**Product:** robotic arc-welding cell, made up of a six-axis industrial robot arm and a positioner that turns the work.

**Who needs it**
- Small fabrication shops that weld steel frames in batches and can't staff a manual bay.
- They buy from regional dealers, who install the cell, train the operators and service it.

**Volume:** 100 cells a year.

**Work**
- First job: a tack-welded steel tube frame of about 7 kg, 585 × 370 × 55 mm. Its foot has an 11 mm hole.
- Every seam on both faces must be reachable, with the torch's body upright in tight places.
- The operator lifts the frame straight in and out. It stays held if the air fails.
- Later jobs: up to 300 kg, centre of gravity up to 300 mm off the turning axis, reaching up to 600 mm from it.

**Performance**
- Arm payload 6 kg, centred up to 100 mm ahead of the tool face.
- The work makes a half turn within 3 s.
- Every axis holds its load when power is cut.

**Size**
- Standing floor space at most 2.3 × 2.0 m, without the control cabinet.
- Mass at most 1,200 kg.
- Turning axis 700 to 900 mm above the floor, for loading by hand.

**Fits with**
- Tool face to ISO 9409-1-40-4-M6.
- Separate cabinet: 200 V three-phase, 4.6 kW.
- Compressed air at 6 bar.
- Welding source: 350 A at 60% duty, 1.2 mm wire.
- Level concrete floor with drilled anchors.

**Environment**
- Spatter, grinding dust and arc light. Protection IP54.

**Service**
- A dealer can change the torch's neck on site, and the wire tip returns within ±0.5 mm.
- A dealer can restore any axis's zero after changing a motor.

The designer's answer:

Two loads shape this cell: 300 kg turning off-centre, and 6 kg at the end of a long arm. I settle the positions first, because they set both.

**Where the arm stands**

I put the turning axis 790 mm up and 990 mm in front of the arm's first axis. The bed's top is at 115 mm, so work can swing 675 mm out. With the frame turned over, its farthest corner lies 1,210 mm forward and 362 mm aside, which is 1,263 mm from the first axis.

The upper arm is 590 mm. The forearm is 675 mm with a 130 mm rise, or 687 mm in a straight line. The shoulder sits 150 mm forward, so the wrist reaches 150 + 590 + 687 = 1,427 mm. With the torch's body upright, the wire tip is 486 mm below the wrist centre, so for a seam at the axis's height the wrist must be at 1,276 mm.

Standing on the floor, the arm would have its shoulder at 500 mm and reach only 150 + √(1,277² − 776²) = 1,164 mm at that height. That fails. A 350 mm pedestal lifts the shoulder to 850 mm and gives 1,354 mm.

**Turning 300 kg**

A single headstock with the fixture hanging from it leaves the front open. But 300 kg of work and about 135 kg of fixture, centred 0.6 m out, would load it with 435 × 9.81 × 0.6 = 2.6 kN m of tilt. I add a tailstock. The tail runs in a self-aligning pillow block, with an exchangeable 2 mm shim to bring it into line. The block's set screw stands free in the shaft, so the fixture can grow as it warms.

The off-centre load needs 300 × 9.81 × 0.3 = 883 N m. The 412 N m reducer that suits the arm's shoulder is too small, so the headstock gets a 1,568 N m cycloidal unit of 171:1. Its 12 N m motor gives 2,050 N m before losses. At 70 degrees a second the motor turns at 1,995 rpm, within its rated 2,000.

The fixture is a 20 mm plate between two welded brackets. With the load in the middle, the head end sees about 1.0 kN m. On the bracket's bare 220 × 20 mm shelf that is 68 MPa, with its gussets ignored. S235 this thick yields at 225, but each half turn reverses the stress, so the welds' fatigue has to be worked out.

**Six joints**

With the arm straight out, my estimated link masses and the payload ask about 370 N m of the shoulder. A size 40 cycloidal reducer is rated at 412 N m, and its motor gives 4.8 × 121 = 581 N m. J1 takes the same set. J3 needs about 117 N m and has 167.

That 40 N m of shoulder margin decides the rest. J3's 4.7 kg reducer, used twice in the wrist, would add about 8 kg at 1.28 m, or 100 N m, and overload the shoulder. J4, J5 and J6 therefore use strain wave units. J5 needs 58.9 N × 0.212 m = 12.5 N m for the payload and has 17; the J6 motor lies across its axis and adds almost nothing. Belts drive J4 and J5, so their motors lie beside the axes, and J4's shaft can be hollow for the wires.

The links from the upper arm on are sand-cast A356, aged to T6, because iron is over two and a half times as dense. Base and turret are ductile iron: their weight costs the shoulder nothing, and they take the stops of J1 and J2. J2's peak torque of 1,029 N m meets its stop pin at 127 mm with 8.1 kN. The pins are tempered 42CrMo4 in polyurethane sleeves, and can be replaced after a crash.

At 100 a year, patterns and cores are worth making and dies are not. The castings mostly carry 1.5 degrees of draft, and 3 mm of stock on machined faces. The frames are laser-cut S235 plate and sawn hollow section, welded; the faces that carry robot, spindles and fixture then lose 0.5 mm in grinding. Spindle parts are turned. The covers of the two stands are 4 mm polycarbonate, bent hot.

**Holding the frame**

A pin of 10.8 mm in the frame's 11 mm hole places it. Two pairs of side locators, with 0.5 mm of play a side, set its angle. The other locators stand 1 mm off and the end stop 1.5 mm, so they guide a slightly large frame without jamming it.

Three pneumatic swing clamps with 32 mm pistons and 14 mm rods each pull 650 mm² × 0.6 MPa = 390 N. Two open by a quarter turn. The third needs a half turn, or its pad would stay over the work. A lock valve on each cylinder traps the air if a hose fails. Two windows in the plate let the torch reach the lower seams. The clamps suit the 7 kg frame; a 300 kg job has to be bolted down, in holes that the plate doesn't have yet.

**Current, wires and air past the joints**

350 A at 60% duty heats like 350 × √0.6 = 271 A. A sprung brush on the tail shaft takes it to a 95 mm² cable, so it need not cross the bearing. Air enters through a rotary union in the same hollow shaft.

In the arm, the harness makes a rolling loop round a column in the base, climbs through the turret and upper arm, and passes J4 in a guide tube of 21 mm bore. J6's wires take up J5's turn in a coil under the fork cover. Sleeving covers the harness where it lies in the open.

**Building and servicing it**

The elbow is built on the bench. The tested harness is drawn in plugs first, while the base's neck, the arm's window and the elbow's rear are open; then the wrist goes on. The fixture, with its tail spindle, is lowered and slid onto the headstock's pilot. Pedestal and bed are anchored separately, so the wire tip is calibrated afterwards. Each joint has reamed 4 mm holes for a zero gauge.

The torch neck has a pilot and a key pin 8 mm off centre. The ±0.01 mm of play in each adds up to about ±0.28 mm at the wire tip, 107 mm from the torch's axis. A new neck can thus land 0.56 mm from the old one, before errors of bend and soldering, so the pin's fit must be tightened.

**Check against the brief**

- Volume, 100 a year: met by the chosen processes.
- Frame seams: reach met, 1,354 mm against 1,263. Torch access to each seam is to be tested.
- Straight loading, and holding without air: met by layout, 3 × 390 = 1,170 N on a 69 N frame; leakage to be tested.
- 300 kg at 300 mm: torque met, 883 N m plus a small fixture imbalance against 1,568. The reducer's bearings, under about 1.0 kN m of tilt, are to be tested.
- Swing: met, 675 mm against 600.
- 6 kg payload: met by calculation, but without a wire feeder on the elbow's pads. The shoulder is closest, about 370 of 412 N m, and rests on estimated masses; links and feeder must be weighed.
- Half turn: not yet shown. 180/70 = 2.57 s plus 0.41 s for ramps at 3 rad/s² leaves 0.02 s for brake and settling, so steeper ramps must be worked out. Even with all 300 kg at 600 mm, the ramps add only 108 × 3 = 324 N m to the 883.
- Holding without power: met. The brakes hold 24 × 171 = 4,100 N m at the positioner against 883, 1,450 at the shoulder against 370, 940 at J3 against 117, and at least 24 at J4 to J6 against 12.5.
- Floor space: met, 2,030 × 1,764 mm with plugs, of 2,300 × 2,000.
- Mass: met, 1,020 kg estimated, of 1,200.
- Axis height: met, 790 mm (700 to 900).
- Tool face, air and floor anchors: met, with four M6 on a 40 mm circle, 6 bar cylinders and 16 anchor holes; the anchors' pull is still to be calculated.
- Welding source: torch cable, brush and return terminal are rated for 350 A or more; the torch's heating is to be tested.
- 200 V: met. 4.6 kW: to be calculated for the worst moves and tested, since the arm's motors alone are rated at 4.7 kW in total, and the positioner's at 2.5, though they don't all peak together.
- IP54: to be tested. Above its seal, the turret's duct is open and drained, as is the upper arm.
- Arc light: open. The polycarbonate needs a UV-stable grade, and the cell a screened fence, which isn't in the model yet.
- Neck change and zeroing: to be tested, the neck only with the tighter pin.

Some weak spots stay open. A 300 kg load in mid-span bends the plate by 1 to 2 mm, so heavy jobs must be taught loaded. The harness loops at J1 and J2 flex with every move, so they need a life test. The J4 bearing's seat and its reducer's are bored in two set-ups; an error of 0.05 mm between them uses more than half of what the cam allows, so every housing must be measured. The elbow's gear chamber may hide a shrinkage void, so the first casting gets sectioned or X-rayed. The large castings and the sawn rail ends need their edges dressed by hand. How far J6 may wind depends on how the dealer dresses the torch cable; its ±360 degrees must be limited to suit.

design.py (build123d, millimetres) builds the pieces and their assembly, and ends with product, the parts list, where each made piece names the folder of its shop programs. Its other words: bodies: what moves as one, the first standing still; joins: how the copies of a body hold; joints: a tree, each at 0 in the pose drawn; couples: gears, screws, belts and cables; cables: drawn only; order: each copy with the way it comes from, and how far; show: about six seconds of the product at work; stands: false if it is held, hung or bolted down; mounted: what a wall, door or bench holds; carries: the load of its use; yearly: how many are made in a year; spec: the ratings, loads, sizes and flows of such a product; drives: what moves each axis; tools: tool points with their payload; harnesses: wires and cables with their ends, holds and runs, cut to length; tolerances: datums, sizes and fits that matter, by piece. Part 1 of 5:

FILE: design.py
"""Robotic welding cell: a six-axis arm on a pedestal, and a head-and-tailstock positioner with its fixture."""

from collections import defaultdict, namedtuple
from functools import cache
from itertools import pairwise
from math import acos, atan2, cos, hypot, pi, radians, sin, tan

from build123d import *


CUT = Mode.SUBTRACT
X, Y, Z = Vector(1, 0, 0), Vector(0, 1, 0), Vector(0, 0, 1)
PLAY = 0.05  # comes off each spigot
CLOSE = 0.01  # h6: comes off the spigots that centre a wave generator
LEAD_IN = 0.5
EDGE_BREAK = 0.5  # on the cut edges of the large plates
STOCK = 3  # left on cast faces that are machined
DRAFT = 1.5
GROUND = 0.5  # comes off the plates that carry the robot, the spindles and the fixture, after welding
PRESSED, SLIP = -0.02, 0.02  # on a reamed hole for a dowel
ZERO_HOLE = (4, 5)  # reamed on both sides of each joint; the mastering gauge's pins enter them at zero, and at 90 degrees of J5
PITCH = {3: 0.5, 4: 0.7, 5: 0.8, 6: 1, 8: 1.25, 10: 1.5, 12: 1.75, 16: 2, 20: 2.5}
CLEAR = {3: 3.4, 4: 4.5, 5: 5.5, 6: 6.6, 8: 9, 10: 11, 12: 13.5, 16: 18, 20: 22}
WASHER = {4: (4.3, 9, 0.8), 5: (5.3, 10, 1), 6: (6.4, 12, 1.6), 8: (8.4, 16, 1.6), 10: (10.5, 20, 2), 12: (13, 24, 2.5), 16: (17, 30, 3), 20: (21, 37, 3)}  # ISO 7089, 300 HV
GASKET_T, GASKET_SET = 1, 0.8  # free and squeezed


def facing(normal, x=0, y=0, z=0, across=None):
    """A place on a face: its Z is the face's normal."""
    return Plane((x, y, z), x_dir=across or (Y if abs(normal.X) > 0.9 else X), z_dir=normal).location


def polar(r, angle):
    return r * cos(radians(angle)), r * sin(radians(angle))


def circle_of(count, d, start=0):
    return [polar(d / 2, start + k * 360 / count) for k in range(count)]


def grid(xs, ys):
    return [(x, y) for x in xs for y in ys]


def corners(x, y):
    return grid((-x, x), (-y, y))


def on(face, points, height=0):
    return [face * Pos(x, y, height) for x, y in points]


def raised(spots, height):
    return [spot * Pos(0, 0, height) for spot in spots]


FLIP = Rot(180, 0, 0)
Seat = namedtuple("Seat", "floor d depth cored fit", defaults=(0, False))  # a round machined recess; a fit has a lead-in
Flat = namedtuple("Flat", "floor w h depth r", defaults=(STOCK, 0))  # a machined face; with r it lies between walls

# ---- Robot axes. In each link X is forward, Y toward the headstock, Z up.
PEDESTAL_H = 350
TURRET_Z = 50  # the turret's heights count from here above the foot
SHOULDER_X = 150
SHOULDER_Z = 450
UPPER_ARM = 590
ELBOW_RISE = 130
ELBOW_SIDE = 6
FOREARM = 675
WRIST = 112
POSE = {"J1": 5, "J2": -11, "J3": 33, "J4": 0, "J5": 31, "J6": -30, "positioner": 7}
RANGE = {"J1": (-165, 165), "J2": (-75, 135), "J3": (-170, 83), "J4": (-180, 180), "J5": (-130, 130), "J6": (-360, 360), "positioner": (-180, 180)}

# ---- Servo motors: Z runs from the flange face into the motor, the sockets face +X as (height, foot of the plug).
Servo = namedtuple("Servo", "frame corner flange body length cap pilot circle screw shaft reach sockets")
SERVO_180 = Servo(180, 232, 17, 141, 188, 110, 114.3, 200, 12, 35, 79, ((70, 94), (120, 94)))
SERVO_130 = Servo(130, 165, 12, 208, 246, 80, 110, 145, 8, 22, 55, ((194, 74), (228, 42)))
SERVO_100 = Servo(100, 134, 12, 143, 185, 62, 95, 115, 8, 19, 55, ((85, 77), (163, 44)))
SERVO_60 = Servo(60, 80, 8, 108, 135, 56, 50, 70, 5, 14, 30, ())
SERVO_40 = Servo(40, 54, 5, 82, 105, 38, 30, 46, 4, 8, 25, ())
LEAD_OUTLET = 58  # the small motors have one socket here for power, brake and encoder
PLUG_L, PLUG_OUTLET = 38, (18, 0, 25)

# ---- Cycloidal reducers: Z runs from the carrier's face toward the motor
Cycloidal = namedtuple("Cycloidal", "carrier nose flange spigot front back length bolts screw taps tap bearing sleeve seal motor_z motor nose_from tail", defaults=(8, 0))
TWO_THREES = (-35, 0, 35, 145, 180, 215)
RV_20 = Cycloidal(105, 122, 145, 110, 27, 47, 62, circle_of(16, 133, 11.25), 6, [polar(38, a) for a in TWO_THREES], 10, (75, 95), 32, 47, 152, SERVO_100)
RV_40 = Cycloidal(135, 160, 190, 140, 27, 51, 65, circle_of(16, 175, 11.25), 8, [polar(50, a) for a in TWO_THREES], 12, (100, 125), 36, 52, 105, SERVO_130)
RV_160 = Cycloidal(182, 205, 315, 240, 50, 67, 95, circle_of(12, 285, 15), 10, circle_of(12, 150, 15), 12, (150, 180), 55, 72, 181, SERVO_180, 15, 9)  # 104 long with its tail
CARRIER_HEAD, CARRIER_TAP, CARRIER_TAIL, GEAR_TIP, SEAL_W = 22, 20, 110, 10, 7
ADAPTER_RIM, ADAPTER_ROOM, ADAPTER_WEB = 8, 74, 82
ADAPTER_PORTS, J3_PORT = circle_of(2, RV_40.spigot), (56, 0)  # grease outlets; it goes in at a nipple on the carrier's side

# ---- Strain wave units: Z runs from the output face toward the input
StrainWave = namedtuple("StrainWave", "output pilot pilot_from pilot_to flange front back bolts taps screw cup bore dowel")
WAVE_25 = StrainWave(85, 90, 23, 50, 110, 15, 23, circle_of(12, 102, 15), [polar(38.5, k * 22.5) for k in range(16) if k % 4], 4, 62, 29, (38.5, 0))
WAVE_20 = StrainWave(47, 56, 4, 17, 70, 17, 26, circle_of(8, 63, 22.5), circle_of(8, 39, 22.5), 3, 40, 0, (19.5, 0))
INPUT_PILOT, INPUT_RECESS = 48, 3  # H6 in the back of a size 20 case, true to its teeth

# ---- HTD 5M belts
BELT_PITCH, BELT_W, BELT_T = 5, 9, 1.7
SMALL_TEETH, LARGE_TEETH = 20, 32
PULLEY_HUB, PULLEY_L = 7, 17
GROOVE_DEPTH, GROOVE_R, GROOVE_FLARE, TOOTH_TIP_R = 2.2, 1.6, 7, 0.5  # ISO 13050 H5M
PULLEY_SCREWS, PULLEY_FLANGE_T = circle_of(3, 20, 60), 1

# ---- Base and connector box
FOOT, FOOT_T = 350, 22
FOOT_BOLTS = corners(150, 150)
FOOT_DOWELS = {8: (-111, -154), 12: (-120, 150)}
DRUM_R, DRUM_TAPER, DRUM_BORE, DRUM_H, BASE_FLOOR = 167, 10, 308, 253, 12
SWELL_X, SWELL_R = 34, 140  # the drum's wall is thicker in front, behind the J1 stop
LUG_R, LUG_ANGLE, LUG_Z, LUG_FILLET = 133, 6.7, (222, 240), 8
J1_FACE = 147
HUB_WEB = 16  # under the carrier screws of J1 and J2
NECK_X, BOX_L, BOX_W, BOX_H, BOX_Z, PANEL_T = -180, 56, 168, 140, 150, 5
NECK_WINDOW, NECK_SILL, SILL_T = (136, 116), 74, 12
GREASE_PORTS, WEEP_HOLE = circle_of(2, 26, 90), (116, 0)
BOX_SCREWS = corners(76, 48)
LID_SCREWS, LID_FLANGE_SCREWS = grid((-76, 76), (-18,)), grid((-76, 76), (61,))
LID_Y, LID_T, LID_FLANGE = BOX_H / 2 + 3, 3, 19
LID_OPENING, LID_REBATE, LID_REBATE_DEPTH, LID_FOAM = (110, 38, 7), (124, 52, 11), 2, 3
SOCKETS, SOCKET_SCREWS, AIR_INLET = grid((-43, 43), (-18,)), corners(16, 41.5), (0, -18)  # size 10B: screws 83 x 32
PANEL_EARTH = (0, -48)
CELL_HOLDER_HOLES = [(-41.2, 6), (5.3, -6)]
BOARD, BOARD_Y, BOARD_HOLES, BOARD_GAP = (110, 32), 44, corners(50, 11), 8
CLAMP_REACH, LOOP_REACH, CLAMP_H = 17, 19, 16  # from a harness clamp's screw to its eye
LOOP_BUNDLE, ARM_BUNDLE, J3_BUNDLE, WRIST_BUNDLE, J6_BUNDLE = 21, 17, 8, 9, 4.2  # the bores that grip the harnesses
LOOP_R, LOOP_START, LOOP_END, HANGER_L = 123, 228, 264, 30  # the harness's rolling loop round J1
LINER_T, TROUGH_ARC, TROUGH_BAND, ROOF_ARC = 3, (238, 500), 20, (272, 500)  # the loop's trough in the base, and its roof under the turret
INNER_WALL, OUTER_WALL, ROOF_SKIRT = (110, 178, TROUGH_ARC), (139, 202, TROUGH_ARC, TROUGH_BAND), (110, 26, ROOF_ARC)  # radius, height, arc
TRAY, TRAY_SCREWS = (92, 142), [polar(100, a) for a in (260, 15, 120)]
ROOF, ROOF_SCREWS = (96, 130), [polar(103.5, a) for a in (300, 30, 120)]

# ---- Turret
DISC_D, DISC_Z, DISC_TOP, PLINTH_TOP = 338, 206, 236, 256
DISC_WEB = 12
J2_FACE = -136
CHEEK_LEFT, CHEEK_RIGHT = (-98, -68), (112, 124)
GUARD_RING = (86, 147)  # round the J2 motor
J1_STOP, J2_STOPS, J3_STOP = (-138, 0), [polar(127, 219), polar(127, 261)], polar(100, 46.5)
STOP_PIN, STOP_PRESS, STOP_SHANK, STOP_COLLAR, STOP_REACH, BUFFER_D = 20, 0.04, 22, 2, 30, 28
STOP_HOLE, STOP_STEM, BUFFER_L = (STOP_PIN, STOP_SHANK + 2), 16, 26
DUCT_CLAMP = (-33, -132, 318)
THROAT_AT, THROAT, THROAT_TOP, THROAT_EYE, DUCT_SEAL_T = (-79, -98), (36, 54, 12), DISC_TOP + 2, (0, 9), 12  # the motors' plugs pass it
CROSSING, CROSSING_D = (102, 286), 44  # where the J2 motor's cables and plugs pass both cheeks

# ---- Upper arm
J3_FACE, ELBOW_WEB = -92, 14
ARM_OUT, ARM_IN = -212, -131
ARM_WINDOW_Z, ARM_COVER_SCREWS = 265, grid((-29, 29), (-85, 0, 85))
ARM_CLAMP_Z = (44, UPPER_ARM - 35)

# ---- Elbow housing, about the J4 axis
BARREL_R, CAP_END, CAP_SEAM, NOSE_SEAM, NOSE_END = 80, -130, -96, 184, 213
J4_FACE, J4_MOTOR_Y, BULKHEAD, J4_PLATE_T = 207, 99.5, -42, 12
J4_BEARING, J4_BEARING_W, J4_PILOT, CAM_WAY = 55, 10, 4, 52  # the bearing stands out of its plate as a pilot in the bulkhead
TIE_BASE_X, TIE_BASE_Z, TIE_BASE_H = 6, 68, 5  # keeps the J4 motor's lead off the shaft
J4_PLATE_SCREWS, WRIST_POST, WRIST_POST_L = grid((-18, 55), (-30, 30)), (40, -32), 40
CAP_SCREWS = [(0, 72), (0, -72), (-72, 0), (141, 42), (141, -42)]
CAP_RIM = 15
CAP_FOOT, CAP_SEAT_W, CAP_SEAT_STOCK = 7, 10, 2  # the screws' seats are milled in the floors of the notches
NOSE_SCREWS, NOSE_JACKING_HOLES = circle_of(4, 128, 45), circle_of(2, 128)
PADS, PAD_TOP, ZERO_SCREWS, ZERO_PLATE_T = (-59, 90), 84, grid((162,), (-9, 9)), 3
PAD_TAPS = grid(PADS, (-19, 0, 19))
USER_SOCKET, AIR_OUTLET, SIDE_BOX_TOP = (-18, -94), (20, -94), 50
USER_SCREWS = corners(14, 14)
ELBOW_INLET, INLET_D, J3_OUTLET, OUTLET_D = (44, -99, 18), 26, (-64, 54, -74), 18  # the plugs pass before the slit grommets go in

# ---- Forearm and wrist
FORK_ROOT, FORK_R, FORK_OUT, FORK_IN, FORK_GAP = 480, 48, 58, 43, 575
ROOT_T, ROOT_STOCK = 12, 2
ROOT_UNDERCUT = (52.5, 30, 40, 6)  # a slot cutter faces the seats of three root screws at a time: its path's radius and angle, its size and width
FORK_COVER_H, FORK_COVER_FOOT, FORK_SCREWS = 30, 8, grid((517, 632), (-42, 42))
J5_FACE, J5_MOTOR_X = -36, 525
J5_PLATE_SCREWS, J5_PLATE_T = grid((-37, 47), (-18, 18)), 5
ROOT_CLAMP_X, CHEEK_CLAMP, WIRE_CLAMP = 463, (585, -11), (11, 10)
HEAD, HEAD_ROOM, HEAD_FRONT, HEAD_NOSE, J6_FACE, J6_MOTOR_X = 76, 58, 76, 97, 96, LEAD_OUTLET
J6_RECESS = 10  # in the head: 4 for the motor's flange and 6 for the reducer's case
HEAD_SCREWS = corners(30, 30)
GUIDE_Y, GUIDE_FLANGE, GUIDE_BORE, GUIDE_L = 28, 50, 27, 22  # the wire guide in the wrist head
J5_RING = (32, 46, 3)  # spreads the load of the eight screws inside the head
CHEEK_LUG = 4
TOOL_TAPS, TOOL_PIN = circle_of(4, 40, 45), (0, 20)  # ISO 9409-1-40-4-M6

# ---- Torch, along the J6 axis
SENSOR_L, HOLDER_SCREWS, HOLDER_FOOT = 38, grid((0,), (-8, -24)), 14
TORCH_OFFSET, TORCH_REAR, JAW, JAW_W, JAW_SCREW = 78, 96, (195, 217), 52, 19
HOLDER_DOWELS, TORCH_DOWEL = [(0, 14), (9, -27)], (-11, -11)
BODY_FROM, BODY_TO = JAW[1], 370
SLEEVE_FROM, CORE_FROM, POWER_PIN = JAW[0] - 4, JAW[0] + 4, (10, 12)  # the torch cable screws in here, M10
CORE_KEY, CORE_KEY_L, CORE_KEY_X = 6, 11.5, BODY_FROM + 20
BRAZE_LAP, BRAZE_GAP, SOCKET_L, NECK_PLUG_L, NECK_PILOT, NECK_PIN = 8, 0.1, 16, 15, 11, (0, 8)  # the neck's joint
NUT_D, NUT_FLATS, NUT_FLATS_Z, NUT_THREAD, NUT_TAP, NUT_GRIP, NUT_LIP = 26, 24, 15, 22, 12, 9, 3  # M22 x 1
CORE_END, NECK_SEAT = BODY_TO + BRAZE_LAP, BODY_TO + SOCKET_L
NECK_FROM, NECK_BEND, NUT_L = NECK_SEAT + NECK_PLUG_L - BRAZE_LAP, 406, NUT_GRIP + NECK_PLUG_L + NUT_LIP
NECK_D, NECK_WALL, NECK_LEAD, NECK_R, NECK_ANGLE, NECK_TAIL = 16, 4, NECK_BEND - NECK_FROM, 32, 60, 40
NOZZLE_L, CORE_SEAT, JACKET_D = 55, 16.25, 18

# ---- Pedestal
FLOOR_PLATE, TOP_PLATE, PEDESTAL_TOP_T, PLATE_T = 600, 400, 25 - GROUND, 20
ANCHORS = [p for p in grid((-250, 0, 250), (-250, 0, 250)) if p != (0, 0)]
HOLD_HOLES, DECK_HOLD_HOLES = grid((0,), (-120, 120)), grid((0,), (-220, 220))  # screws in these hold the plates on the router, and are covered afterwards
Tube = namedtuple("Tube", "w h wall r length")
PEDESTAL_COLUMN = Tube(300, 300, 10, 20, PEDESTAL_H - PLATE_T - PEDESTAL_TOP_T)
Rib = namedtuple("Rib", "foot height thickness")  # heights
PEDESTAL_RIB, LONG_RIB, TAIL_RIB, HEAD_RIB = Rib(140, 260, 25), Rib(140, 260, 20), Rib(70, 260, 20), Rib(90, 260, 20)
RIB_TOE, RIB_CHAMFER = 15, 5

# ---- Positioner
BED_Y, BED_L, BED_W, FOOT_PAD_T = -990, 2030, 700, 15
AXIS_Z = 790
RAIL, CROSS_MEMBER = Tube(50, 100, 4, 6, BED_L), Tube(50, 100, 4, 6, BED_W - 100)
BED_FEET, CROSS_MEMBERS = (-965, -655, 615, 965), (-990, -640, 0, 600, 990)
DECK_Z = FOOT_PAD_T + RAIL.h
STAND_Z = DECK_Z + PLATE_T
COLUMN_Z = STAND_Z + PLATE_T
TAIL_X, TAIL_W, HEAD_X, HEAD_W = -815, 400, 795, 440
TAIL_SLOTS = grid((-165, 165), (-300, -100, 100, 300)) + grid((0,), (-300, 300))
HEAD_SLOTS = grid((-190, 190), (-300, -100, 100, 300)) + grid((0,), (-300, 300))
PILLOW_X, PILLOW_H, PAD_T, PILLOW_BOLTS = 75, 115, 25 - GROUND, grid((0,), (-154, 154))  # UCP220
PILLOW_LOCK = Pos(56, 0, 61)
TAIL_HOLD_HOLES = [(PILLOW_X, y) for _, y in HOLD_HOLES]  # under the bearing pad
BEARING_SEAT, SHIM_T = (110, 390, 3), 2  # the shim is exchanged until both spindles are in line
TAIL_TOP = AXIS_Z - PILLOW_H - PAD_T - SHIM_T
DRIVE_H, DRIVE_BASE_T, UPRIGHT_X, UPRIGHT_T, UPRIGHT_W = 190, 25 - GROUND, 679, 25 - GROUND, 400
HEAD_TOP, HEAD_TOP_T = AXIS_Z - DRIVE_H - DRIVE_BASE_T, PLATE_T - GROUND
TAIL_COLUMN = Tube(250, 400, 8, 12, TAIL_TOP - COLUMN_Z - PLATE_T)
HEAD_COLUMN = Tube(250, 400, 8, 12, HEAD_TOP - COLUMN_Z - HEAD_TOP_T)
COLUMN_PORTS, TERMINAL_Z, TERMINAL_H = grid((-40, 40), (0,)), 250, 18
SOCKET_PLATE_T, SOCKET_PLATE_SCREWS, SOCKET_PLATE_EARTH = 8, corners(62, 62), (0, -42)
DRIVE_SCREWS, HEAD_EYES, TAIL_EYES = grid((-140, 0, 140), (-240, 240)), corners(80, 243), grid((-25,), (-170, 170))
DRIVE_EARTH = (95, -130)
COVER_T, COVER_R, COVER_HOLE = 4, 4, 8.5
TAIL_HOOD = [(-245, 0), (-218, 0), (-218, 190), (-140, 268), (140, 268), (218, 190), (218, 0), (245, 0)]  # the sheet's underside
TAIL_HOOD_X = (-128, 153)
TAIL_HOOD_SCREWS, TAIL_WALL_SCREWS = grid((135,), (-235, 235)), grid((-143,), (-235, -105, 105, 235))
HEAD_HOOD = [(-5, DRIVE_H), (121, DRIVE_H), (279, 100), (279, -DRIVE_H)]
HEAD_HOOD_SCREWS, HEAD_SIDE_SCREWS = (-170, 0, 170), (-120, 120)
BRUSH_X, BRUSH_SCREWS, BRUSH_FACE = 148, grid((0,), (-46, 46)), (12, 66)
CARRIER_X = UPRIGHT_X - RV_160.back
BELL_SCREWS, BELL_TAPS, BELL_L, DRIVE_PLATE_T = circle_of(8, 220, 22.5), circle_of(6, 96), 66, 20
BELL_ROOM, BELL_SEAL, BELL_NECK = 28, 38, 140
FACEPLATE_D, FACEPLATE_T, SPACER_T, FACE_PILOT = 260, 23, 15 - GROUND, 60
DISC_PILOT, DISC_RECESS, DISC_DOWEL = 128, 6, (105, 0)  # they centre and clock the fixture
DISC_WINDOW = (0, -24)  # for the air hoses at the tail and the grease nipple at the head
FACE_SCREWS = circle_of(8, 95, 22.5)
DISC_SCREWS = [polar(100, 90 + a) for a in TWO_THREES]
JACKING_HOLES = circle_of(2, 150, 90)  # M8: they hold a piece on the mill, and jack it off its pilot if it has one
SHAFT_L, SHAFT_COLLAR = 154, 36

# ---- Fixture, about the middle of the plate's top face
FIXTURE_X, FIXTURE_L, FIXTURE_W = -12, 850, 600
SHELF_FROM, SHELF_TO, SHELF_W, BRACKET_T = 335, 575, 220, 15 - GROUND
SHELF_SLOTS = grid((375,), (-75, 0, 75))
SHELF_DOWELS, SHELF_SEAT = grid((405,), (-90, 90)), (SHELF_FROM - 1, SHELF_W / 2 + 1)
FACE_BACK = SHELF_TO + BRACKET_T + SPACER_T + FACEPLATE_T
UNION_FOOT, UNION_FLANGE_SCREWS = 39, circle_of(3, 68, -90)
UNION_PIN, UNION_FLOAT = (8, 16), 6  # the torque arm only leans on its pin: it floats 6 up and down and 3 endwise
UNION_SCREW = (FIXTURE_X - FACE_BACK - SHAFT_L - UNION_FOOT - TAIL_X, 0)
CARRIER_RECESS = FIXTURE_X + FACE_BACK - CARRIER_X
WORK_Z, WORK_H, WORK_ANGLE, WORK_KNEE = 20, 40, 16, (-23, 121)  # heights
MAIN_TUBE, CROSS_TUBE, SLANT_TUBE = Tube(80, WORK_H, 3, 4, 227), Tube(60, WORK_H, 3, 4, 231), Tube(60, WORK_H, 3, 4, 224)
CROSS_END = WORK_KNEE[1] + 30 * tan(radians(WORK_ANGLE)) - 30 / cos(radians(WORK_ANGLE)) - CROSS_TUBE.length
BEAM_X, BEAM_L, BEAM_T, BEAM_H, BEAM_BEVEL = 204, 300, 30, 55, (78, 10)
WORK_FOOT = (-305, 175)
LOCATOR_H, LOCATOR_FOOT, NEST_RELIEF = 45, 12, 11
# The pin places the work and the side locators turn it; the other walls only guide it in, and clear a frame that is 1 too large.
WORK_PLAY, GUIDE_PLAY, STOP_PLAY, LOCATOR_LEAD = 0.5, 1, 1.5, 3
SIDE_HOLES, CORNER_HOLES, END_HOLES = grid((-10, 10), (26,)), grid((-45, -5), (58,)), grid((-40, 0), (-24,))
SLOTTED_HOLES, BEAM_HOLES = grid((-20, 20), (22,)), [(20, 118), (20, 138)]
STOP_X, STOP_L, STOP_T, STOP_H, STOP_FOOT_T = BEAM_X + BEAM_T + STOP_PLAY, 400, 15, 55, 10
STOP_SLOTS, STOP_GUSSETS = grid((26,), (-148, -48, 48, 148)), (-194, -66, 66, 194)
Clamp = namedtuple("Clamp", "x y angle is_open swing kind")  # a quarter turn would leave the third pad over the work
SWING_CLAMPS = [Clamp(-143, -16, -90, True, 90, "Swing"), Clamp(-86, 243, 180 - WORK_ANGLE, True, 90, "Swing"), Clamp(91, 91, -90, False, 180, "Half-turn swing")]
SWING_SCREWS, SWING_PORTS, SWING_H, SWING_LIFT, SWING_REACH = corners(15, 15), grid((0,), (-8, 8)), 70, 12, 100
SWING_BORE, SWING_PISTON = 32, (8, 20)
SWING_ARM_Z, SWING_ARM_T, SWING_ARM_SCREWS = 80, 12, grid((24, 40), (0,))
MANIFOLD, MANIFOLD_SCREWS = (-300, 0), grid((0,), (-48, 48))
VALVE_T, VALVE_SCREWS, VALVE_ELBOWS = 14, SWING_SCREWS[1:3], [(-7, -7), (7, 7)]
PORT_TUBE, PORT_ENTRY, PORT_SEAL_Z = 9, 8, 3  # each tube slides through an O-ring in the valve, so the plate may be 3 thicker or thinner
HOSE_WAYS = [[(-220, -8, -10)], [(-232, 75, 80), (-175, 240, 35)], [(-235, -70, -65), (-125, -160, -5), (30, -160, 15), (91, -20, 90)]]  # each clamp's clips: x, y, heading

# ---- Frames
BASE = Pos(0, 0, PEDESTAL_H) * Rot(0, 0, -90)
TURRET = BASE * Pos(0, 0, TURRET_Z) * Rot(0, 0, POSE["J1"])
ARM = TURRET * Pos(SHOULDER_X, 0, SHOULDER_Z) * Rot(0, POSE["J2"], 0)
ELBOW = ARM * Pos(0, 0, UPPER_ARM) * Rot(0, POSE["J3"], 0) * Pos(0, ELBOW_SIDE, ELBOW_RISE)
FORE = ELBOW * Rot(POSE["J4"], 0, 0)
HAND = FORE * Pos(FOREARM, 0, 0) * Rot(0, POSE["J5"], 0)
TOOL = HAND * Rot(POSE["J6"], 0, 0)
BED = Pos(0, BED_Y, 0)
TAIL, HEADSTOCK = BED * Pos(TAIL_X, 0, 0), BED * Pos(HEAD_X, 0, 0)
FIXTURE = BED * Pos(FIXTURE_X, 0, AXIS_Z) * Rot(POSE["positioner"], 0, 0)

# The reducers' output faces, in the links that they join
J1_IN_BASE, J1_IN_TURRET = Pos(0, 0, TURRET_Z + J1_FACE), Pos(0, 0, J1_FACE)
J2_IN_TURRET, J2_IN_ARM = facing(Y, SHOULDER_X, J2_FACE, SHOULDER_Z), facing(Y, y=J2_FACE)
J3_IN_ARM, J3_IN_ELBOW = facing(Y, 0, J3_FACE, UPPER_ARM), facing(Y, 0, J3_FACE - ELBOW_SIDE, -ELBOW_RISE)
J4_SEAT = facing(-X, J4_FACE)
J5_IN_FORK, J5_IN_HEAD = facing(-Y, FOREARM, J5_FACE), facing(-Y, y=J5_FACE)
J6_SEAT = facing(-X, J6_FACE)
NECK_FACE = facing(-X, NECK_X, 0, BOX_Z, -Y)


# ======== Features that many pieces share

def block(x0, x1, y0, y1, z0, z1, mode=Mode.ADD):
    with Locations(((x0 + x1) / 2, (y0 + y1) / 2, (z0 + z1) / 2)):
        Box(abs(x1 - x0), abs(y1 - y0), abs(z1 - z0), mode=mode)


def rod(d, z0, z1, *spots, mode=Mode.ADD):
    """A cylinder from z0 to z1 along the Z of each spot."""
    with Locations(*raised(spots or [Pos()], (z0 + z1) / 2)):
        Cylinder(d / 2, abs(z1 - z0), mode=mode)


def cone(d0, d1, z0, z1, *spots, mode=Mode.ADD):
    with Locations(*raised(spots or [Pos()], (z0 + z1) / 2)):
        Cone(d0 / 2, d1 / 2, z1 - z0, mode=mode)


def holes(d, depth, spots):
    rod(d, -depth, 0, *spots, mode=CUT)


def through(d, points):
    with Locations(*points):
        Hole(d / 2)


def prism(sketch, z0, z1, face=Pos(), taper=0, mode=Mode.ADD):
    """The sketch, laid on the face and drawn out from z0 to z1."""
    start = face * Pos(0, 0, z0)
    way = Plane(start).z_dir * (1 if z1 > z0 else -1)
    profiles = [f if f.normal_at().dot(way) > 0 else -f for f in (start * sketch).faces()]
    return extrude(profiles, abs(z1 - z0), taper=taper, mode=mode)


SIDE, END = facing(-Y), facing(X)  # sketch faces: SIDE reads (x, z) and counts along -Y, END reads (y, z)


def outline(*points):
    """A polygon through (x, y) or (x, y, corner radius)."""
    with BuildSketch(mode=Mode.PRIVATE) as shape:
        Polygon(*[p[:2] for p in points], align=None)
        for x, y, r in (p for p in points if len(p) == 3):
            fillet(shape.vertices().sort_by_distance((x, y, 0))[0], r)
    return shape.sketch


def wrapped(*circles):
    """The outline of a band laid anticlockwise round circles (x, y, r); a negative r is a hollow."""
    lines = []
    for (x0, y0, r0), (x1, y1, r1) in zip(circles, circles[1:] + circles[:1]):
        a = atan2(y1 - y0, x1 - x0) - acos((r0 - r1) / hypot(x1 - x0, y1 - y0))
        lines.append((Vector(x0 + r0 * cos(a), y0 + r0 * sin(a)), Vector(x1 + r1 * cos(a), y1 + r1 * sin(a)), r1))
    with BuildSketch(mode=Mode.PRIVATE) as shape:
        with BuildLine():
            for (start, end, r), following in zip(lines, lines[1:] + lines[:1]):
                Line(start, end)
                if r:
                    TangentArc(end, following[0], tangent=end - start)
        make_face()
    return shape.sketch


def oblong(w, h, r=0, at=((0, 0),)):
    with BuildSketch(mode=Mode.PRIVATE) as shape:
        with Locations(*at):
            RectangleRounded(w, h, r) if r else Rectangle(w, h)
    return shape.sketch


def clipped(w, h, corner):
    with BuildSketch(mode=Mode.PRIVATE) as shape:
        Rectangle(w, h)
        chamfer(shape.vertices(), corner)
    return shape.sketch


def slots(length, width, at=((0, 0),), angle=0):
    with BuildSketch(mode=Mode.PRIVATE) as shape:
        with Locations(*at):
            SlotOverall(length, width, rotation=angle)
    return shape.sketch


def sector(inner, outer, start, end):
    with BuildSketch(mode=Mode.PRIVATE) as shape:
        with BuildLine():
            near, far = (CenterArc((0, 0), r, start, end - start) for r in (inner, outer))
            Line(near @ 0, far @ 0)
            Line(near @ 1, far @ 1)
        make_face()
    return shape.sketch


def hexagon(flats):
    with BuildSketch(mode=Mode.PRIVATE) as shape:
        RegularPolygon(flats / 2, 6, major_radius=False)
    return shape.sketch


def turned(outside, inside=(), edge=LEAD_IN, face=Pos()):
    """Revolves steps (d, z0, z1) or tapers (d0, z0, z1, d1), in rising z, and breaks the outer corners."""
    trace = lambda steps: [p for s in steps for p in ((s[0] / 2, s[1]), (s[-1 if len(s) == 4 else 0] / 2, s[2]))]
    points = list(dict.fromkeys(trace(outside) + trace(inside or [(0, outside[0][1], outside[-1][2])])[::-1]))
    with BuildSketch(mode=Mode.PRIVATE) as half:
        Polygon(*points, align=None)
        for before, here, after in zip(points[-1:] + points, points, points[1:] + points[:1]):
            a, b = Vector(here) - Vector(before), Vector(after) - Vector(here)
            if edge and here[0] and min(a.length, b.length) > 2 * edge and a.normalized().cross(b.normalized()).Z > 0.9:
                chamfer(half.vertices().sort_by_distance((*here, 0))[0], edge)
    revolve((face * SIDE * half.sketch).faces(), Axis(face.position, Plane(face).z_dir))


def corners_at(builder, axis, level, inside=False):
    """The outside or inside corners that lie in one plane."""
    return [e for e in builder.edges() if all(abs((e @ t).dot(axis) - level) < 0.01 for t in (0, 0.3, 1)) and e.is_interior == inside]


def break_edges(plate):
    """Chamfers the edges of both faces of a plate."""
    levels = plate.edges().group_by(Axis.Z)
    chamfer(levels[0] + levels[-1], EDGE_BREAK)


def machine(cuts):
    """Takes seats and flats out of a casting."""
    for cut in cuts:
        if isinstance(cut, Flat):
            prism(oblong(cut.w, cut.h, cut.r), 0, cut.depth, cut.floor, mode=CUT)
        else:
            rod(cut.d, 0, cut.depth, cut.floor, mode=CUT)
            if cut.fit:
                cone(cut.d, cut.d + 2 * LEAD_IN, cut.depth - LEAD_IN, cut.depth, cut.floor, mode=CUT)


def back(face, z):
    """The face that looks back along a reducer's axis at z."""
    return face * Pos(0, 0, z) * FLIP


# ======== Robot: base

LOOP_FOOT = Rot(0, 0, LOOP_START - 90) * Pos(0, LOOP_R - LOOP_REACH, BASE_FLOOR + 2)
LOOP_HANGER = Rot(0, 0, LOOP_END + 90) * Pos(0, LOOP_REACH - LOOP_R, DISC_Z) * FLIP
ROOF_POSTS = [facing(-Z, x, y, DISC_Z) for x, y in ROOF_SCREWS]
EARTH_STUD, OUTER_EARTH = Pos(-112, 50, BASE_FLOOR + 2), facing(-X, NECK_X + 1, 0, 50)
BASE_ZERO = facing(X, SWELL_X + SWELL_R - 4, 0, DRUM_H - 22)
BASE_CUTS = [
    Flat(facing(-Z), FOOT + 20, FOOT + 6),
    Flat(NECK_FACE * Pos(0, -3), BOX_W + 10, BOX_H + 8),
    Seat(Pos(0, 0, DRUM_H), 2 * (SWELL_X + SWELL_R), STOCK, 290),
    Seat(J1_IN_BASE * Pos(0, 0, 5), 156, STOCK, 120),
    Seat(J1_IN_BASE, RV_40.carrier, 5, 0, True),
]


@cache
def cast_base():
    half, seat = FOOT / 2, J1_IN_BASE.position.Z
    with BuildPart() as base:
        side = [(-half, -half - 1, 16), (0, -half + 20, 200), (half, -half - 1, 16)]
        prism(outline(*side, *[(-x, -y, r) for x, y, r in side]), -STOCK, FOOT_T, taper=DRAFT)
        fillet(base.edges().group_by(Axis.Z)[-1], 3)
        cone(2 * DRUM_R, 2 * DRUM_R - DRUM_TAPER, -STOCK, DRUM_H + STOCK)
        prism(oblong(84, BOX_W + 12, 8, [(NECK_X + 32, 0)]), -STOCK, BOX_Z + BOX_H / 2, taper=DRAFT)
        block(NECK_X - 12, NECK_X - STOCK, -100, 100, -STOCK, DRUM_H, CUT)
        block(NECK_X - 12, NECK_X + 1, -100, 100, -STOCK, NECK_SILL, CUT)
        fillet(corners_at(base, Z, FOOT_T, inside=True), 2)
        cone(2 * SWELL_R, 2 * SWELL_R - DRUM_TAPER, -STOCK, DRUM_H + STOCK, Pos(SWELL_X, 0))
        rod(DRUM_BORE, BASE_FLOOR, DRUM_H + STOCK, Rot(0, 0, 180), mode=CUT)
        cone(156, 148, BASE_FLOOR, seat + 5 + STOCK)  # the column that carries J1
        fillet(base.edges().filter_by(GeomType.CIRCLE).filter_by_position(Axis.Z, BASE_FLOOR, BASE_FLOOR), 12)
        cone(136, 128, -STOCK, seat - HUB_WEB - STOCK, mode=CUT)
        cone(124, 128, seat + STOCK, seat + 5 + STOCK, mode=CUT)
        prism(oblong(*NECK_WINDOW, 12), -60, 10, NECK_FACE, mode=CUT)
        prism(oblong(NECK_WINDOW[0], BOX_Z - BASE_FLOOR, 12, [(0, (BASE_FLOOR - BOX_Z) / 2)]), -60, -1 - SILL_T, NECK_FACE, mode=CUT)
        cone(18, 24, -20, 1 - SILL_T, OUTER_EARTH)
        prism(sector(LUG_R, DRUM_BORE / 2 + 1, -LUG_ANGLE, LUG_ANGLE), *LUG_Z)  # the J1 buffer meets this lug, which outlasts the pin
        fillet(base.edges(Select.NEW), LUG_FILLET)
        cone(28, 26, -3, 0, LOOP_FOOT, EARTH_STUD)
    return base.part


def make_base():
    with BuildPart() as base:
        add(cast_base())
        machine(BASE_CUTS)
        through(CLEAR[16], FOOT_BOLTS)
        holes(26, 2, on(Pos(), FOOT_BOLTS, FOOT_T))
        for d, place in FOOT_DOWELS.items():
            through(d, [place])
        holes(24, 2, on(Pos(), [FOOT_DOWELS[8]], FOOT_T))  # a thinner counterbore does not reach down past the drum
        through(CLEAR[RV_40.tap], RV_40.taps)
        holes(21, STOCK, on(back(J1_IN_BASE, -HUB_WEB - STOCK), RV_40.taps))
        through(8, GREASE_PORTS)
        through(CLEAR[6], [WEEP_HOLE])
        through(4, TRAY_SCREWS)
        holes(5, 15, on(NECK_FACE, BOX_SCREWS))
        holes(6, BASE_FLOOR + 2, [LOOP_FOOT, EARTH_STUD, OUTER_EARTH])
        holes(*ZERO_HOLE, [BASE_ZERO])
    return base.part


BOX_TOP = facing(Y, 0, LID_Y, BOX_L / 2, -X)
BOX_CUTS = [
    Flat(facing(-Z), BOX_W + 8, BOX_H + 18, 5),
    Flat(Pos(0, 0, BOX_L), BOX_W + 8, BOX_H + 18),
    Flat(BOX_TOP, BOX_W + 8, BOX_L + 8, 5),
    *[Flat(BOX_TOP * Pos(0, 0, -depth), w, h, depth, r) for (w, h, r), depth in ((LID_OPENING, 14), (LID_REBATE, LID_REBATE_DEPTH))],
]


@cache
def cast_connector_box():
    with BuildPart() as box:
        prism(oblong(BOX_W + 2, BOX_H + 8, 6, [(0, 3)]), -STOCK, BOX_L + STOCK, taper=DRAFT)
        prism(oblong(NECK_WINDOW[0] + 2, BOX_H - 14, 8), BOX_L + STOCK, -STOCK, taper=DRAFT, mode=CUT)
    return box.part


def make_connector_box():
    with BuildPart() as box:
        add(cast_connector_box())
        machine(BOX_CUTS)
        through(6.2, BOX_SCREWS)
        holes(4, 12, on(BOX_TOP, LID_SCREWS))
    return box.part


LID_SECTION = [(1 - BOX_L / 2, 0), (BOX_L / 2 + PANEL_T, 0), (BOX_L / 2 + PANEL_T, -LID_FLANGE)]  # its underside


def make_battery_lid():  # its flange stiffens it over the gasket, and is screwed to the panel
    (front, _), (rear, _), (_, hem) = LID_SECTION
    with BuildPart() as lid:
        prism(outline((front, 0), (rear, 0, LID_T), (rear, hem), (rear + LID_T, hem), (rear + LID_T, LID_T, 2 * LID_T), (front, LID_T)), -BOX_W / 2, BOX_W / 2, END)
        fillet(lid.edges().filter_by(Axis.Z).group_by(Axis.Y)[0], 5)
        through(CLEAR[4], LID_SCREWS)
        holes(CLEAR[4], LID_T, [facing(Y, x, rear + LID_T, y - LID_Y) for x, y in LID_FLANGE_SCREWS])
    return lid.part


def make_lid_gasket():  # closed-cell foam, squeezed by a third
    with BuildPart() as gasket:
        prism(oblong(*LID_REBATE), 0, LID_FOAM)
        prism(oblong(*LID_OPENING), 0, LID_FOAM, mode=CUT)
    return gasket.part


def make_loop_tray():  # the loop's lower strand unrolls on it
    with BuildPart() as tray:
        prism(sector(*TRAY, *TROUGH_ARC), 0, LINER_T)
        through(CLEAR[4], TRAY_SCREWS)
        through(CLEAR[6], [WEEP_HOLE])
    return tray.part


def make_loop_wall(r, height, arc, band=0):  # guides the loop; a band at its top may close the ring behind the neck
    with BuildPart() as wall:
        prism(sector(r, r + LINER_T, *arc), 0, height)
        if band:
            prism(sector(r, r + LINER_T, arc[1] - 360, arc[0]), height - band, height)
    return wall.part


def make_loop_roof():  # turns with the turret; the loop's upper strand unrolls against it
    with BuildPart() as roof:
        prism(sector(*ROOF, *ROOF_ARC), 0, LINER_T)
        through(CLEAR[6], ROOF_SCREWS)
    return roof.part


def make_connector_panel():
    with BuildPart() as panel:
        prism(oblong(BOX_W, BOX_H, 5), 0, PANEL_T)
        prism(oblong(35, 66, 3, SOCKETS), 0, PANEL_T, mode=CUT)  # size 10B bulkhead housings
        through(CLEAR[5], BOX_SCREWS)
        through(16, [AIR_INLET])
        through(6, [PANEL_EARTH])
        through(4, LID_FLANGE_SCREWS)
        for socket in on(Pos(), SOCKETS, PANEL_T):
            holes(4, PANEL_T, on(socket, SOCKET_SCREWS))
        holes(3, PANEL_T, on(Pos(0, BOARD_Y), BOARD_HOLES, PANEL_T))
    return panel.part


def make_battery_board():
    with BuildPart() as board:
        prism(oblong(*BOARD), 0, 1.6)
        through(3.2, BOARD_HOLES)
        through(2.6, CELL_HOLDER_HOLES)
    return board.part


# ======== Robot: turret

J2_STOP_SPOTS = on(facing(-Y, SHOULDER_X, -118, SHOULDER_Z), J2_STOPS)
CASE_SEAT = RV_40.back + ADAPTER_RIM
J1_STOP_SPOT = facing(-Z, *J1_STOP, DISC_Z)
J2_ZERO = Pos(SHOULDER_X + 11, -84, SHOULDER_Z + 116)
TURRET_ZEROS = [facing(X, DISC_D / 2, 0, DISC_Z + 12), J2_ZERO]
TURRET_CUTS = [
    Seat(back(J1_IN_TURRET, CASE_SEAT), DISC_D + 4, STOCK, 150),
    Seat(back(J1_IN_TURRET, CASE_SEAT + 39), RV_40.nose, 39, 154, True),
    Flat(facing(-Z, *THROAT_AT, THROAT_TOP), *THROAT[:2], THROAT_TOP - DISC_Z, THROAT[2]),
    Seat(back(J2_IN_TURRET, CASE_SEAT), RV_40.flange + 3, 22, 154),
    Seat(back(J2_IN_TURRET, CASE_SEAT + 19), RV_40.nose, 19, 154, True),
]


def cable_duct():
    """The hood through which the harness rises from the base, with its flared foot and the clamp's shelf."""
    with BuildPart() as flare:
        prism(outline((-152, -58), (-149, -73), (-102, -131), (-56, -131), (-56, -58)), DISC_TOP - 2, 306)
        prism(outline((-58, DISC_TOP), (-58, 310), (-94, 310)), -160, -50, END, mode=CUT)
        prism(outline((-43, DISC_TOP - 2), (-43, DISC_TOP), (-58, DISC_TOP, 20), (-76, 273), (-76, DISC_TOP - 2)), -152, -76, END)  # the blend into the disc
        prism(outline((-153, DISC_TOP), (-99, 310), (-153, 310)), 50, 140, SIDE, mode=CUT)
    with BuildPart() as duct:
        prism(outline((-103, 230), (-55, 230), (-55, 368, 6), (-68, 368, 8), (-103, 310, 20)), 91, 174, SIDE)
        prism(oblong(46, 48, 4, [(-35, -146)]), 230, DUCT_CLAMP[2])
        prism(outline((-132, 228), (-132, DISC_TOP), (-175, 300), (-175, 228)), -110, 0, END, mode=CUT)
        add(flare.part)
    return duct.part


def turret_pockets():
    """The plinth and the duct's foot are cored from under the disc, the clamp's shelf from inside the duct"""
    under, roof = DISC_TOP - DISC_WEB - 1, DUCT_CLAMP[2] - 9
    with BuildPart() as plinth:
        prism(oblong(160, 46, 4, [(0, CHEEK_RIGHT[1] + 23)]), under, PLINTH_TOP - DISC_WEB, taper=2)
        cone(308, 305, under, PLINTH_TOP, mode=Mode.INTERSECT)
    with BuildPart() as foot:
        prism(outline((-142, -64, 4), (-105, -116, 4), (-105, -64, 4)), under, 290)
        prism(outline((-62, under), (-91, 282, 3), (-120, 282), (-120, under)), -150, -100, END, mode=Mode.INTERSECT)
        prism(outline((-144, 232), (-100, 292), (-144, 292)), 50, 140, SIDE, mode=CUT)
    with BuildPart() as shelf:
        prism(outline((-130, 250, 3), (-130, roof, 3), (-162, roof, 3), (-162, 298, 3)), -70, -20, END)
        rod(16, -22, 0, Pos(*DUCT_CLAMP), mode=CUT)
    return [plinth.part, foot.part, shelf.part]

@cache
def cast_turret():
    shoulder = facing(Y, SHOULDER_X, 0, SHOULDER_Z)
    saddle = wrapped((-40, 228, 0), (112, 228, 0), (SHOULDER_X, SHOULDER_Z, 112))
    with BuildPart() as turret:
        rod(DISC_D, DISC_Z - STOCK, DISC_TOP)
        fillet(turret.edges().sort_by(Axis.Z)[-1], 3)
        with BuildPart():  # the plinth of the right cheek
            prism(outline((-126, 232), (110, 232), (110, PLINTH_TOP), (-87, PLINTH_TOP)), -CHEEK_RIGHT[0], -170, SIDE)
            rod(DISC_D - 8, 230, 260, mode=Mode.INTERSECT)
        with BuildPart():
            prism(saddle, 0, -CHEEK_LEFT[0], SIDE, 1.1)
            prism(saddle, 0, -CHEEK_RIGHT[1], SIDE, 1.1)
            prism(wrapped((-60, 220, 0), (95, 220, 0), (SHOULDER_X, SHOULDER_Z, 102), (-60, 540, 0)), -CHEEK_RIGHT[0], -CHEEK_LEFT[1], SIDE, mode=CUT)
            block(-60, 270, CHEEK_LEFT[1], 88, SHOULDER_Z - 20, 570, CUT)
        cone(224, 221, *GUARD_RING, shoulder)
        rod(200, 80, 150, shoulder, mode=CUT)
        rod(198, CHEEK_LEFT[1], J2_FACE + CASE_SEAT + 18, shoulder)
        rod(RV_40.nose - 2 * STOCK, -100, -50, shoulder, mode=CUT)
        rod(RV_40.flange - STOCK, -100, J2_FACE + CASE_SEAT - STOCK, shoulder, mode=CUT)
        cone(38, 34, -21, 0, *J2_STOP_SPOTS)
        prism(oblong(24, 26, 3), -12, 0, J2_ZERO)
        add(cable_duct())
        rod(192, DISC_TOP - 2, 250)  # the J1 motor's well
        rod(176, 244, 268, mode=CUT)
        with BuildPart(mode=CUT):
            rod(176, 268, 330)
            block(-100, 100, CHEEK_LEFT[1], 100, 268, 330, Mode.INTERSECT)
        rod(RV_40.nose - 2 * STOCK, 200, 250, mode=CUT)
        with BuildPart(mode=CUT):  # the hollow under the disc
            turned([(316, 200, DISC_TOP - DISC_WEB)], [(208, 200, DISC_TOP - DISC_WEB)], 2)
            rod(44, 200, 230, Pos(*J1_STOP), mode=CUT)
            rod(22, -30, 10, LOOP_HANGER, *ROOF_POSTS, mode=CUT)
        with BuildPart(mode=CUT):  # the way through the duct
            sill = THROAT_TOP - 1
            prism(outline((-72, sill), (-72, 246), (-98, 294), (-98, 361, 4), (-167, 361, 4), (-167, 303), (-124, 239), (-124, sill)), -96, -54, END)
            prism(outline((-96, sill), (-62, sill), (-62, DUCT_CLAMP[2]), (-50, DUCT_CLAMP[2]), (-50, 362), (-63, 362), (-96, 308, 14)), 70, 170, SIDE, mode=Mode.INTERSECT)
        add(turret_pockets(), mode=CUT)
        prism(oblong(THROAT[0] - 2 * STOCK, THROAT[1] - 2 * STOCK, THROAT[2] - STOCK, [THROAT_AT]), 200, THROAT_TOP, mode=CUT)
        block(-64, -50, -121, -98, sill, 330, CUT)  # the duct drains here
        prism(slots(50, 24, [(-61, 322)]), 80, 100, SIDE, mode=CUT)  # the J1 motor's leads are laid in from the duct's mouth
        rod(CROSSING_D, -110, 130, facing(Y, CROSSING[0], 0, CROSSING[1]), mode=CUT)
        for level in (CHEEK_LEFT[0], CHEEK_RIGHT[1], GUARD_RING[1]):
            fillet([e for e in corners_at(turret, Y, level) if e.length > 150 and e.center().Z > 300], 3)
    return turret.part


def make_turret():
    with BuildPart() as turret:
        add(cast_turret())
        machine(TURRET_CUTS)
        holes(RV_40.screw, 20, on(back(J1_IN_TURRET, CASE_SEAT), RV_40.bolts) + on(back(J2_IN_TURRET, CASE_SEAT), RV_40.bolts))
        holes(*STOP_HOLE, [J1_STOP_SPOT, *J2_STOP_SPOTS])
        holes(6, 16, [LOOP_HANGER, *ROOF_POSTS, Pos(*DUCT_CLAMP)])
        holes(*ZERO_HOLE, TURRET_ZEROS)
    return turret.part


def make_duct_seal():  # slit to go round the harness; the throat squeezes it shut
    (w, h, r), squeeze = THROAT, 1.4
    with BuildPart() as seal:
        prism(oblong(w + 2 * squeeze, h + 2 * squeeze, r + squeeze), 0, DUCT_SEAL_T)
        through(LOOP_BUNDLE, [THROAT_EYE])
        block(-0.2, 0.2, THROAT_EYE[1], h, 0, DUCT_SEAL_T, CUT)
    return seal.part


def make_stop_pin(stock=0):  # 350 MPa at the peak torque of J2; in a crash at full speed its stem bends, at 44 kN, and it is replaced
    shank = STOP_PIN + STOP_PRESS + 2 * stock  # s6
    with BuildPart() as pin:
        turned([(shank, -STOP_SHANK, 0), (BUFFER_D - 3, 0, STOP_COLLAR), (STOP_STEM + 2, STOP_COLLAR, STOP_COLLAR + 2, STOP_STEM), (STOP_STEM, STOP_COLLAR + 2, STOP_REACH)])
    return pin.part


def make_motor_adapter():  # between reducer and motor of J1 and J2
    rv = RV_40
    with BuildPart() as adapter:
        turned([(rv.flange, rv.back, CASE_SEAT), (rv.nose - 3 * PLAY, CASE_SEAT, rv.motor_z)],
               [(rv.spigot, rv.back, ADAPTER_ROOM), (120, ADAPTER_ROOM, ADAPTER_WEB), (rv.seal, ADAPTER_WEB, ADAPTER_WEB + SEAL_W),
                (44, ADAPTER_WEB + SEAL_W, rv.motor_z - 7), (rv.motor.pilot, rv.motor_z - 7, rv.motor_z)])
        through(CLEAR[rv.screw], rv.bolts)
        holes(rv.motor.screw, 20, on(Pos(), circle_of(4, rv.motor.circle, 45), rv.motor_z))
        holes(8, 14, on(Pos(), ADAPTER_PORTS, rv.motor_z))
        holes(5.5, rv.motor_z - ADAPTER_ROOM, on(Pos(), ADAPTER_PORTS, rv.motor_z))
    return adapter.part


# ======== Robot: upper arm

ARM_WINDOW = facing(Y, 0, ARM_IN + 2, ARM_WINDOW_Z)
SHOULDER_RECESS, ELBOW_RECESS = back(J2_IN_ARM, -HUB_WEB), back(J3_IN_ARM, -ELBOW_WEB)
ARM_CLAMPS = [facing(-Y, CLAMP_REACH, J2_FACE - HUB_WEB - STOCK, ARM_CLAMP_Z[0], Z), facing(-Y, CLAMP_REACH - 3, J3_FACE - ELBOW_WEB - STOCK, ARM_CLAMP_Z[1], Z)]
J3_ZERO = Rot(0, 0, 157.5) * facing(X, 76)
ARM_ZEROS = [Pos(J2_ZERO.position.X - SHOULDER_X, -111, 108), J3_IN_ARM * Pos(0, 0, -3) * J3_ZERO]
ARM_CUTS = [
    Seat(J2_IN_ARM * Pos(0, 0, 6), RV_40.nose + 4, STOCK, 120),
    Seat(J2_IN_ARM, RV_40.carrier, 6, 0, True),
    Seat(J3_IN_ARM * Pos(0, 0, 6), 158, STOCK, 90),
    Seat(J3_IN_ARM, RV_20.carrier, 6, 0, True),
    Flat(ARM_WINDOW, 84, 254, STOCK, 11),
    *[Seat(spot, 25, STOCK) for spot in on(SHOULDER_RECESS, RV_40.taps)],
    *[Seat(spot, 21, STOCK) for spot in on(ELBOW_RECESS, RV_20.taps)],
]


def arm_body(wall=0):
    """The cranked beam: its outline seen along the axes, cut by its outline seen from the front."""
    hollow = 400 + wall
    sides = wrapped((0, 0, 95 - wall), (452, 330, -hollow), (451, 425, -hollow), (0, UPPER_ARM, 74 - wall), (-451, 425, -hollow), (-452, 330, -hollow))
    crank = outline((-122 - wall, -100), (-122 - wall, 95), (ARM_IN - wall, 125), (ARM_IN - wall, 425, 40), (-89 - 1.1 * wall, 529, 20), (-89 - 1.1 * wall, 680),
                    (-112 + wall, 680), (-122 + 1.2 * wall, 595, 80), (ARM_OUT + wall, 445, 40), (ARM_OUT + wall, 165, 120), (-154 + wall, -100))
    with BuildPart() as beam:
        for side in (100, -100):
            with BuildPart() as half:
                prism(crank, 0, side, END, 1.1)
                prism(sides, 80, 220, SIDE, mode=Mode.INTERSECT)
                flanks = [e for f in half.faces() if abs(f.normal_at().Y) < 0.01 and abs(f.center().X) > 1 for e in f.edges()]
                fillet([e for f in half.faces() if f.normal_at().Y < -0.1 for e in f.edges() if e in flanks], 3 if wall else 11)
    return beam.part


@cache
def arm_room():
    """The hollow of the upper arm with its window, and the ways out to both hubs."""
    with BuildPart() as room:
        add(arm_body(8))
        block(-100, 100, -220, -80, 60, UPPER_ARM - 50, Mode.INTERSECT)
        rod(144, 0, 80, SHOULDER_RECESS, mode=CUT)
        rod(184, -40, 0, SHOULDER_RECESS, mode=CUT)
        rod(122, -30, 100, ELBOW_RECESS, mode=CUT)
        prism(oblong(48, 24, 8, [(0, -169)]), 50, 100)
        prism(oblong(56, 30, 8, [(0, -126)]), UPPER_ARM - 80, UPPER_ARM - 40)
        prism(slots(210, 40, angle=90), -14, STOCK, ARM_WINDOW)
    return room.part


@cache
def cast_upper_arm():
    with BuildPart() as arm:
        add(arm_body())
        rod(208, 10, 36, J2_IN_ARM)  # the skirt over the reducer's screws
        prism(oblong(16, 14, 3), -9, 0, ARM_ZEROS[0])
        rod(152, -15, 6 + STOCK, J3_IN_ARM)
        prism(slots(250, 78, angle=90), -6, STOCK, ARM_WINDOW)
        for d, floor in ((194, 17), (RV_40.nose + 8, 6 + STOCK), (RV_40.carrier - 2 * STOCK, STOCK)):
            rod(d, floor, 40, J2_IN_ARM, mode=CUT)
        rod(RV_20.carrier - 2 * STOCK, STOCK, 20, J3_IN_ARM, mode=CUT)
        rod(34, -5, STOCK, J2_IN_ARM, J3_IN_ARM, mode=CUT)
        rod(128, STOCK, 80, SHOULDER_RECESS, mode=CUT)
        rod(104, STOCK, 80, ELBOW_RECESS, mode=CUT)
        add(arm_room(), mode=CUT)
    return arm.part


def make_upper_arm():
    with BuildPart() as arm:
        add(cast_upper_arm())
        machine(ARM_CUTS)
        holes(CLEAR[RV_40.tap], HUB_WEB, on(J2_IN_ARM, RV_40.taps))
        holes(CLEAR[RV_20.tap], ELBOW_WEB, on(J3_IN_ARM, RV_20.taps))
        holes(8, HUB_WEB + STOCK, [J2_IN_ARM, J3_IN_ARM])  # grease ports
        holes(6, 12, ARM_CLAMPS)
        holes(4, 12, on(ARM_WINDOW, ARM_COVER_SCREWS))
        holes(*ZERO_HOLE, ARM_ZEROS)
    return arm.part


def make_arm_cover():
    with BuildPart() as cover:
        prism(slots(248, 76, angle=90), 0, 2)
        through(CLEAR[4], ARM_COVER_SCREWS)
    return cover.part


# ======== Robot: elbow housing

J3_MOTOR = J3_IN_ELBOW * Pos(0, 0, RV_20.motor_z)
J3_STOP_SPOT = facing(-Y, J3_STOP[0], -88, J3_STOP[1] - ELBOW_RISE)
REAR_FACE, BULKHEAD_FACE, NOSE_FACE = facing(-X, CAP_SEAM), facing(-X, BULKHEAD), facing(X, NOSE_SEAM)
ELBOW_ZEROS = [J3_IN_ELBOW * Pos(0, 0, 56) * J3_ZERO, Pos(176, 0, PAD_TOP)]
ELBOW_CUTS = [
    Flat(REAR_FACE * Pos(35, 0), 236, 170),
    Flat(BULKHEAD_FACE * Pos(45, 0), 180, 84, STOCK, 11),
    Flat(BULKHEAD_FACE * Pos(45, 0, -13), 76, 32, 13, 11),  # lets the J4 motor in with its plug on
    Seat(BULKHEAD_FACE * Pos(0, 0, -13), CAM_WAY, 13, 44),
    Seat(BULKHEAD_FACE * Pos(0, 0, -J4_PILOT - 0.2), J4_BEARING, J4_PILOT + 0.2, 44, True),
    Seat(NOSE_FACE, 2 * BARREL_R, STOCK, 80),
    Seat(NOSE_FACE * Pos(0, 0, -17), WAVE_25.pilot, 17, 84, True),
    Seat(back(J3_IN_ELBOW, RV_20.back), RV_20.flange + 4, 30, 100),
    Seat(back(J3_IN_ELBOW, RV_20.length + 1), RV_20.spigot, 16, 100, True),
    Seat(J3_MOTOR, 138, 8, 36),
    Seat(J3_MOTOR * Pos(0, 0, -7), SERVO_100.pilot, 7, 36, True),
    Seat(J3_MOTOR * Pos(0, 0, -18), RV_20.seal, 11, 36, True),
    *[Flat(Pos(x, 0, PAD_TOP), 40, 76) for x in (*PADS, 170)],
]


def elbow_section(inset=0, corner=8):
    """The barrel with the J4 motor's box on its right."""
    blend, y, z = 80, 148 - inset - corner, 50 - inset - corner
    return wrapped((0, 0, BARREL_R - inset), (blend, -90, -40 - inset), (y, -z, corner), (149 - inset, 0, 0), (y, z, corner), (blend, 90, -40 - inset))


@cache
def elbow_room():
    with BuildPart() as room:
        prism(elbow_section(7, 5), CAP_SEAM - STOCK, 55, END)
        rod(2 * BARREL_R - 16, 55, NOSE_SEAM - 16, END)
        rod(WAVE_25.pilot - 2 * STOCK, 55, NOSE_SEAM + STOCK, END)
        prism(oblong(104, 83, 3, [(87, 0)]), 55, 103, END)
        prism(wrapped((0, -ELBOW_RISE, 68), (92, -34, 0), (-84, -34, 0)), -46, 43, SIDE)
        prism(outline((-50, 42), (-125, 42, 3), (-96, -23, 5), (-50, -23)), -45, 37, END)
        rod(164, 30, 70, J3_IN_ELBOW, mode=CUT)  # the walls round the J3 gear chamber
        rod(140, 70, RV_20.motor_z, J3_IN_ELBOW, mode=CUT)
        rod(152, -8, 20, J3_MOTOR, mode=CUT)
        with BuildPart(mode=CUT):  # the bulkhead
            block(BULKHEAD - STOCK, BULKHEAD + 12, -34, 150, -80, 80)
            rod(CAM_WAY - 2 * STOCK, -20, 20, BULKHEAD_FACE, mode=CUT)
            prism(oblong(90, 68, 6, [(J4_MOTOR_Y + 8, 0)]), -20, 20, BULKHEAD_FACE, mode=CUT)
        # Three of the cap screws' bosses run on to the bulkhead, and a rim feeds the other two
        top, bottom, side, *in_box = on(REAR_FACE, CAP_SCREWS)
        rod(16, CAP_SEAM - BULKHEAD, STOCK, top, *in_box, mode=CUT)
        rod(16, -22, STOCK, bottom, side, mode=CUT)
        prism(sector(BARREL_R - CAP_RIM, BARREL_R, 90, 270), -CAP_RIM, STOCK, REAR_FACE, mode=CUT)
    return room.part


def gear_chamber():
    with BuildPart() as chamber:
        turned([(RV_20.spigot - 8, 40, 70), (124, 70, RV_20.motor_z - 24), (100, RV_20.motor_z - 24, RV_20.motor_z - 21), (40, RV_20.motor_z - 21, RV_20.motor_z + 8)], edge=3, face=J3_IN_ELBOW)
    return chamber.part


@cache
def cast_elbow_housing():
    with BuildPart() as side_box:
        prism(outline((-50, SIDE_BOX_TOP), (-133, SIDE_BOX_TOP), (-133, 38), (-101, -30), (-50, -30)), -53, ELBOW_INLET[0], END)
        fillet(side_box.edges().group_by(Axis.Z)[-1], 4)
    with BuildPart() as housing:
        prism(elbow_section(), CAP_SEAM - STOCK, 62, END)
        turned([(2 * BARREL_R, 62, 166), (2 * BARREL_R, 166, NOSE_SEAM + STOCK, 155)], edge=0, face=END)
        for side in (48, -48):
            prism(oblong(70, 110, 6, [(76, 91)]), 0, side, taper=DRAFT)
        prism(wrapped((0, -ELBOW_RISE, 76), (100, -30, 0), (-92, -30, 0)), -54, 51, SIDE)
        rod(RV_20.flange + 2, RV_20.back - STOCK, RV_20.back, J3_IN_ELBOW)
        rod(136, 0, STOCK, J3_MOTOR)
        add(side_box.part)
        cone(42, 36, -42, 0, J3_STOP_SPOT)
        prism(slots(67, 28, [(x, 0) for x in PADS], 90), 68, PAD_TOP + STOCK, taper=5)  # pads for a wire feeder
        prism(oblong(31, 36, 5, [(168, 0)]), 72, PAD_TOP + STOCK, taper=3)
        fillet(corners_at(housing, Z, 48) + corners_at(housing, Z, -48), 4)
        add(elbow_room(), mode=CUT)
        add(gear_chamber(), mode=CUT)
    return housing.part
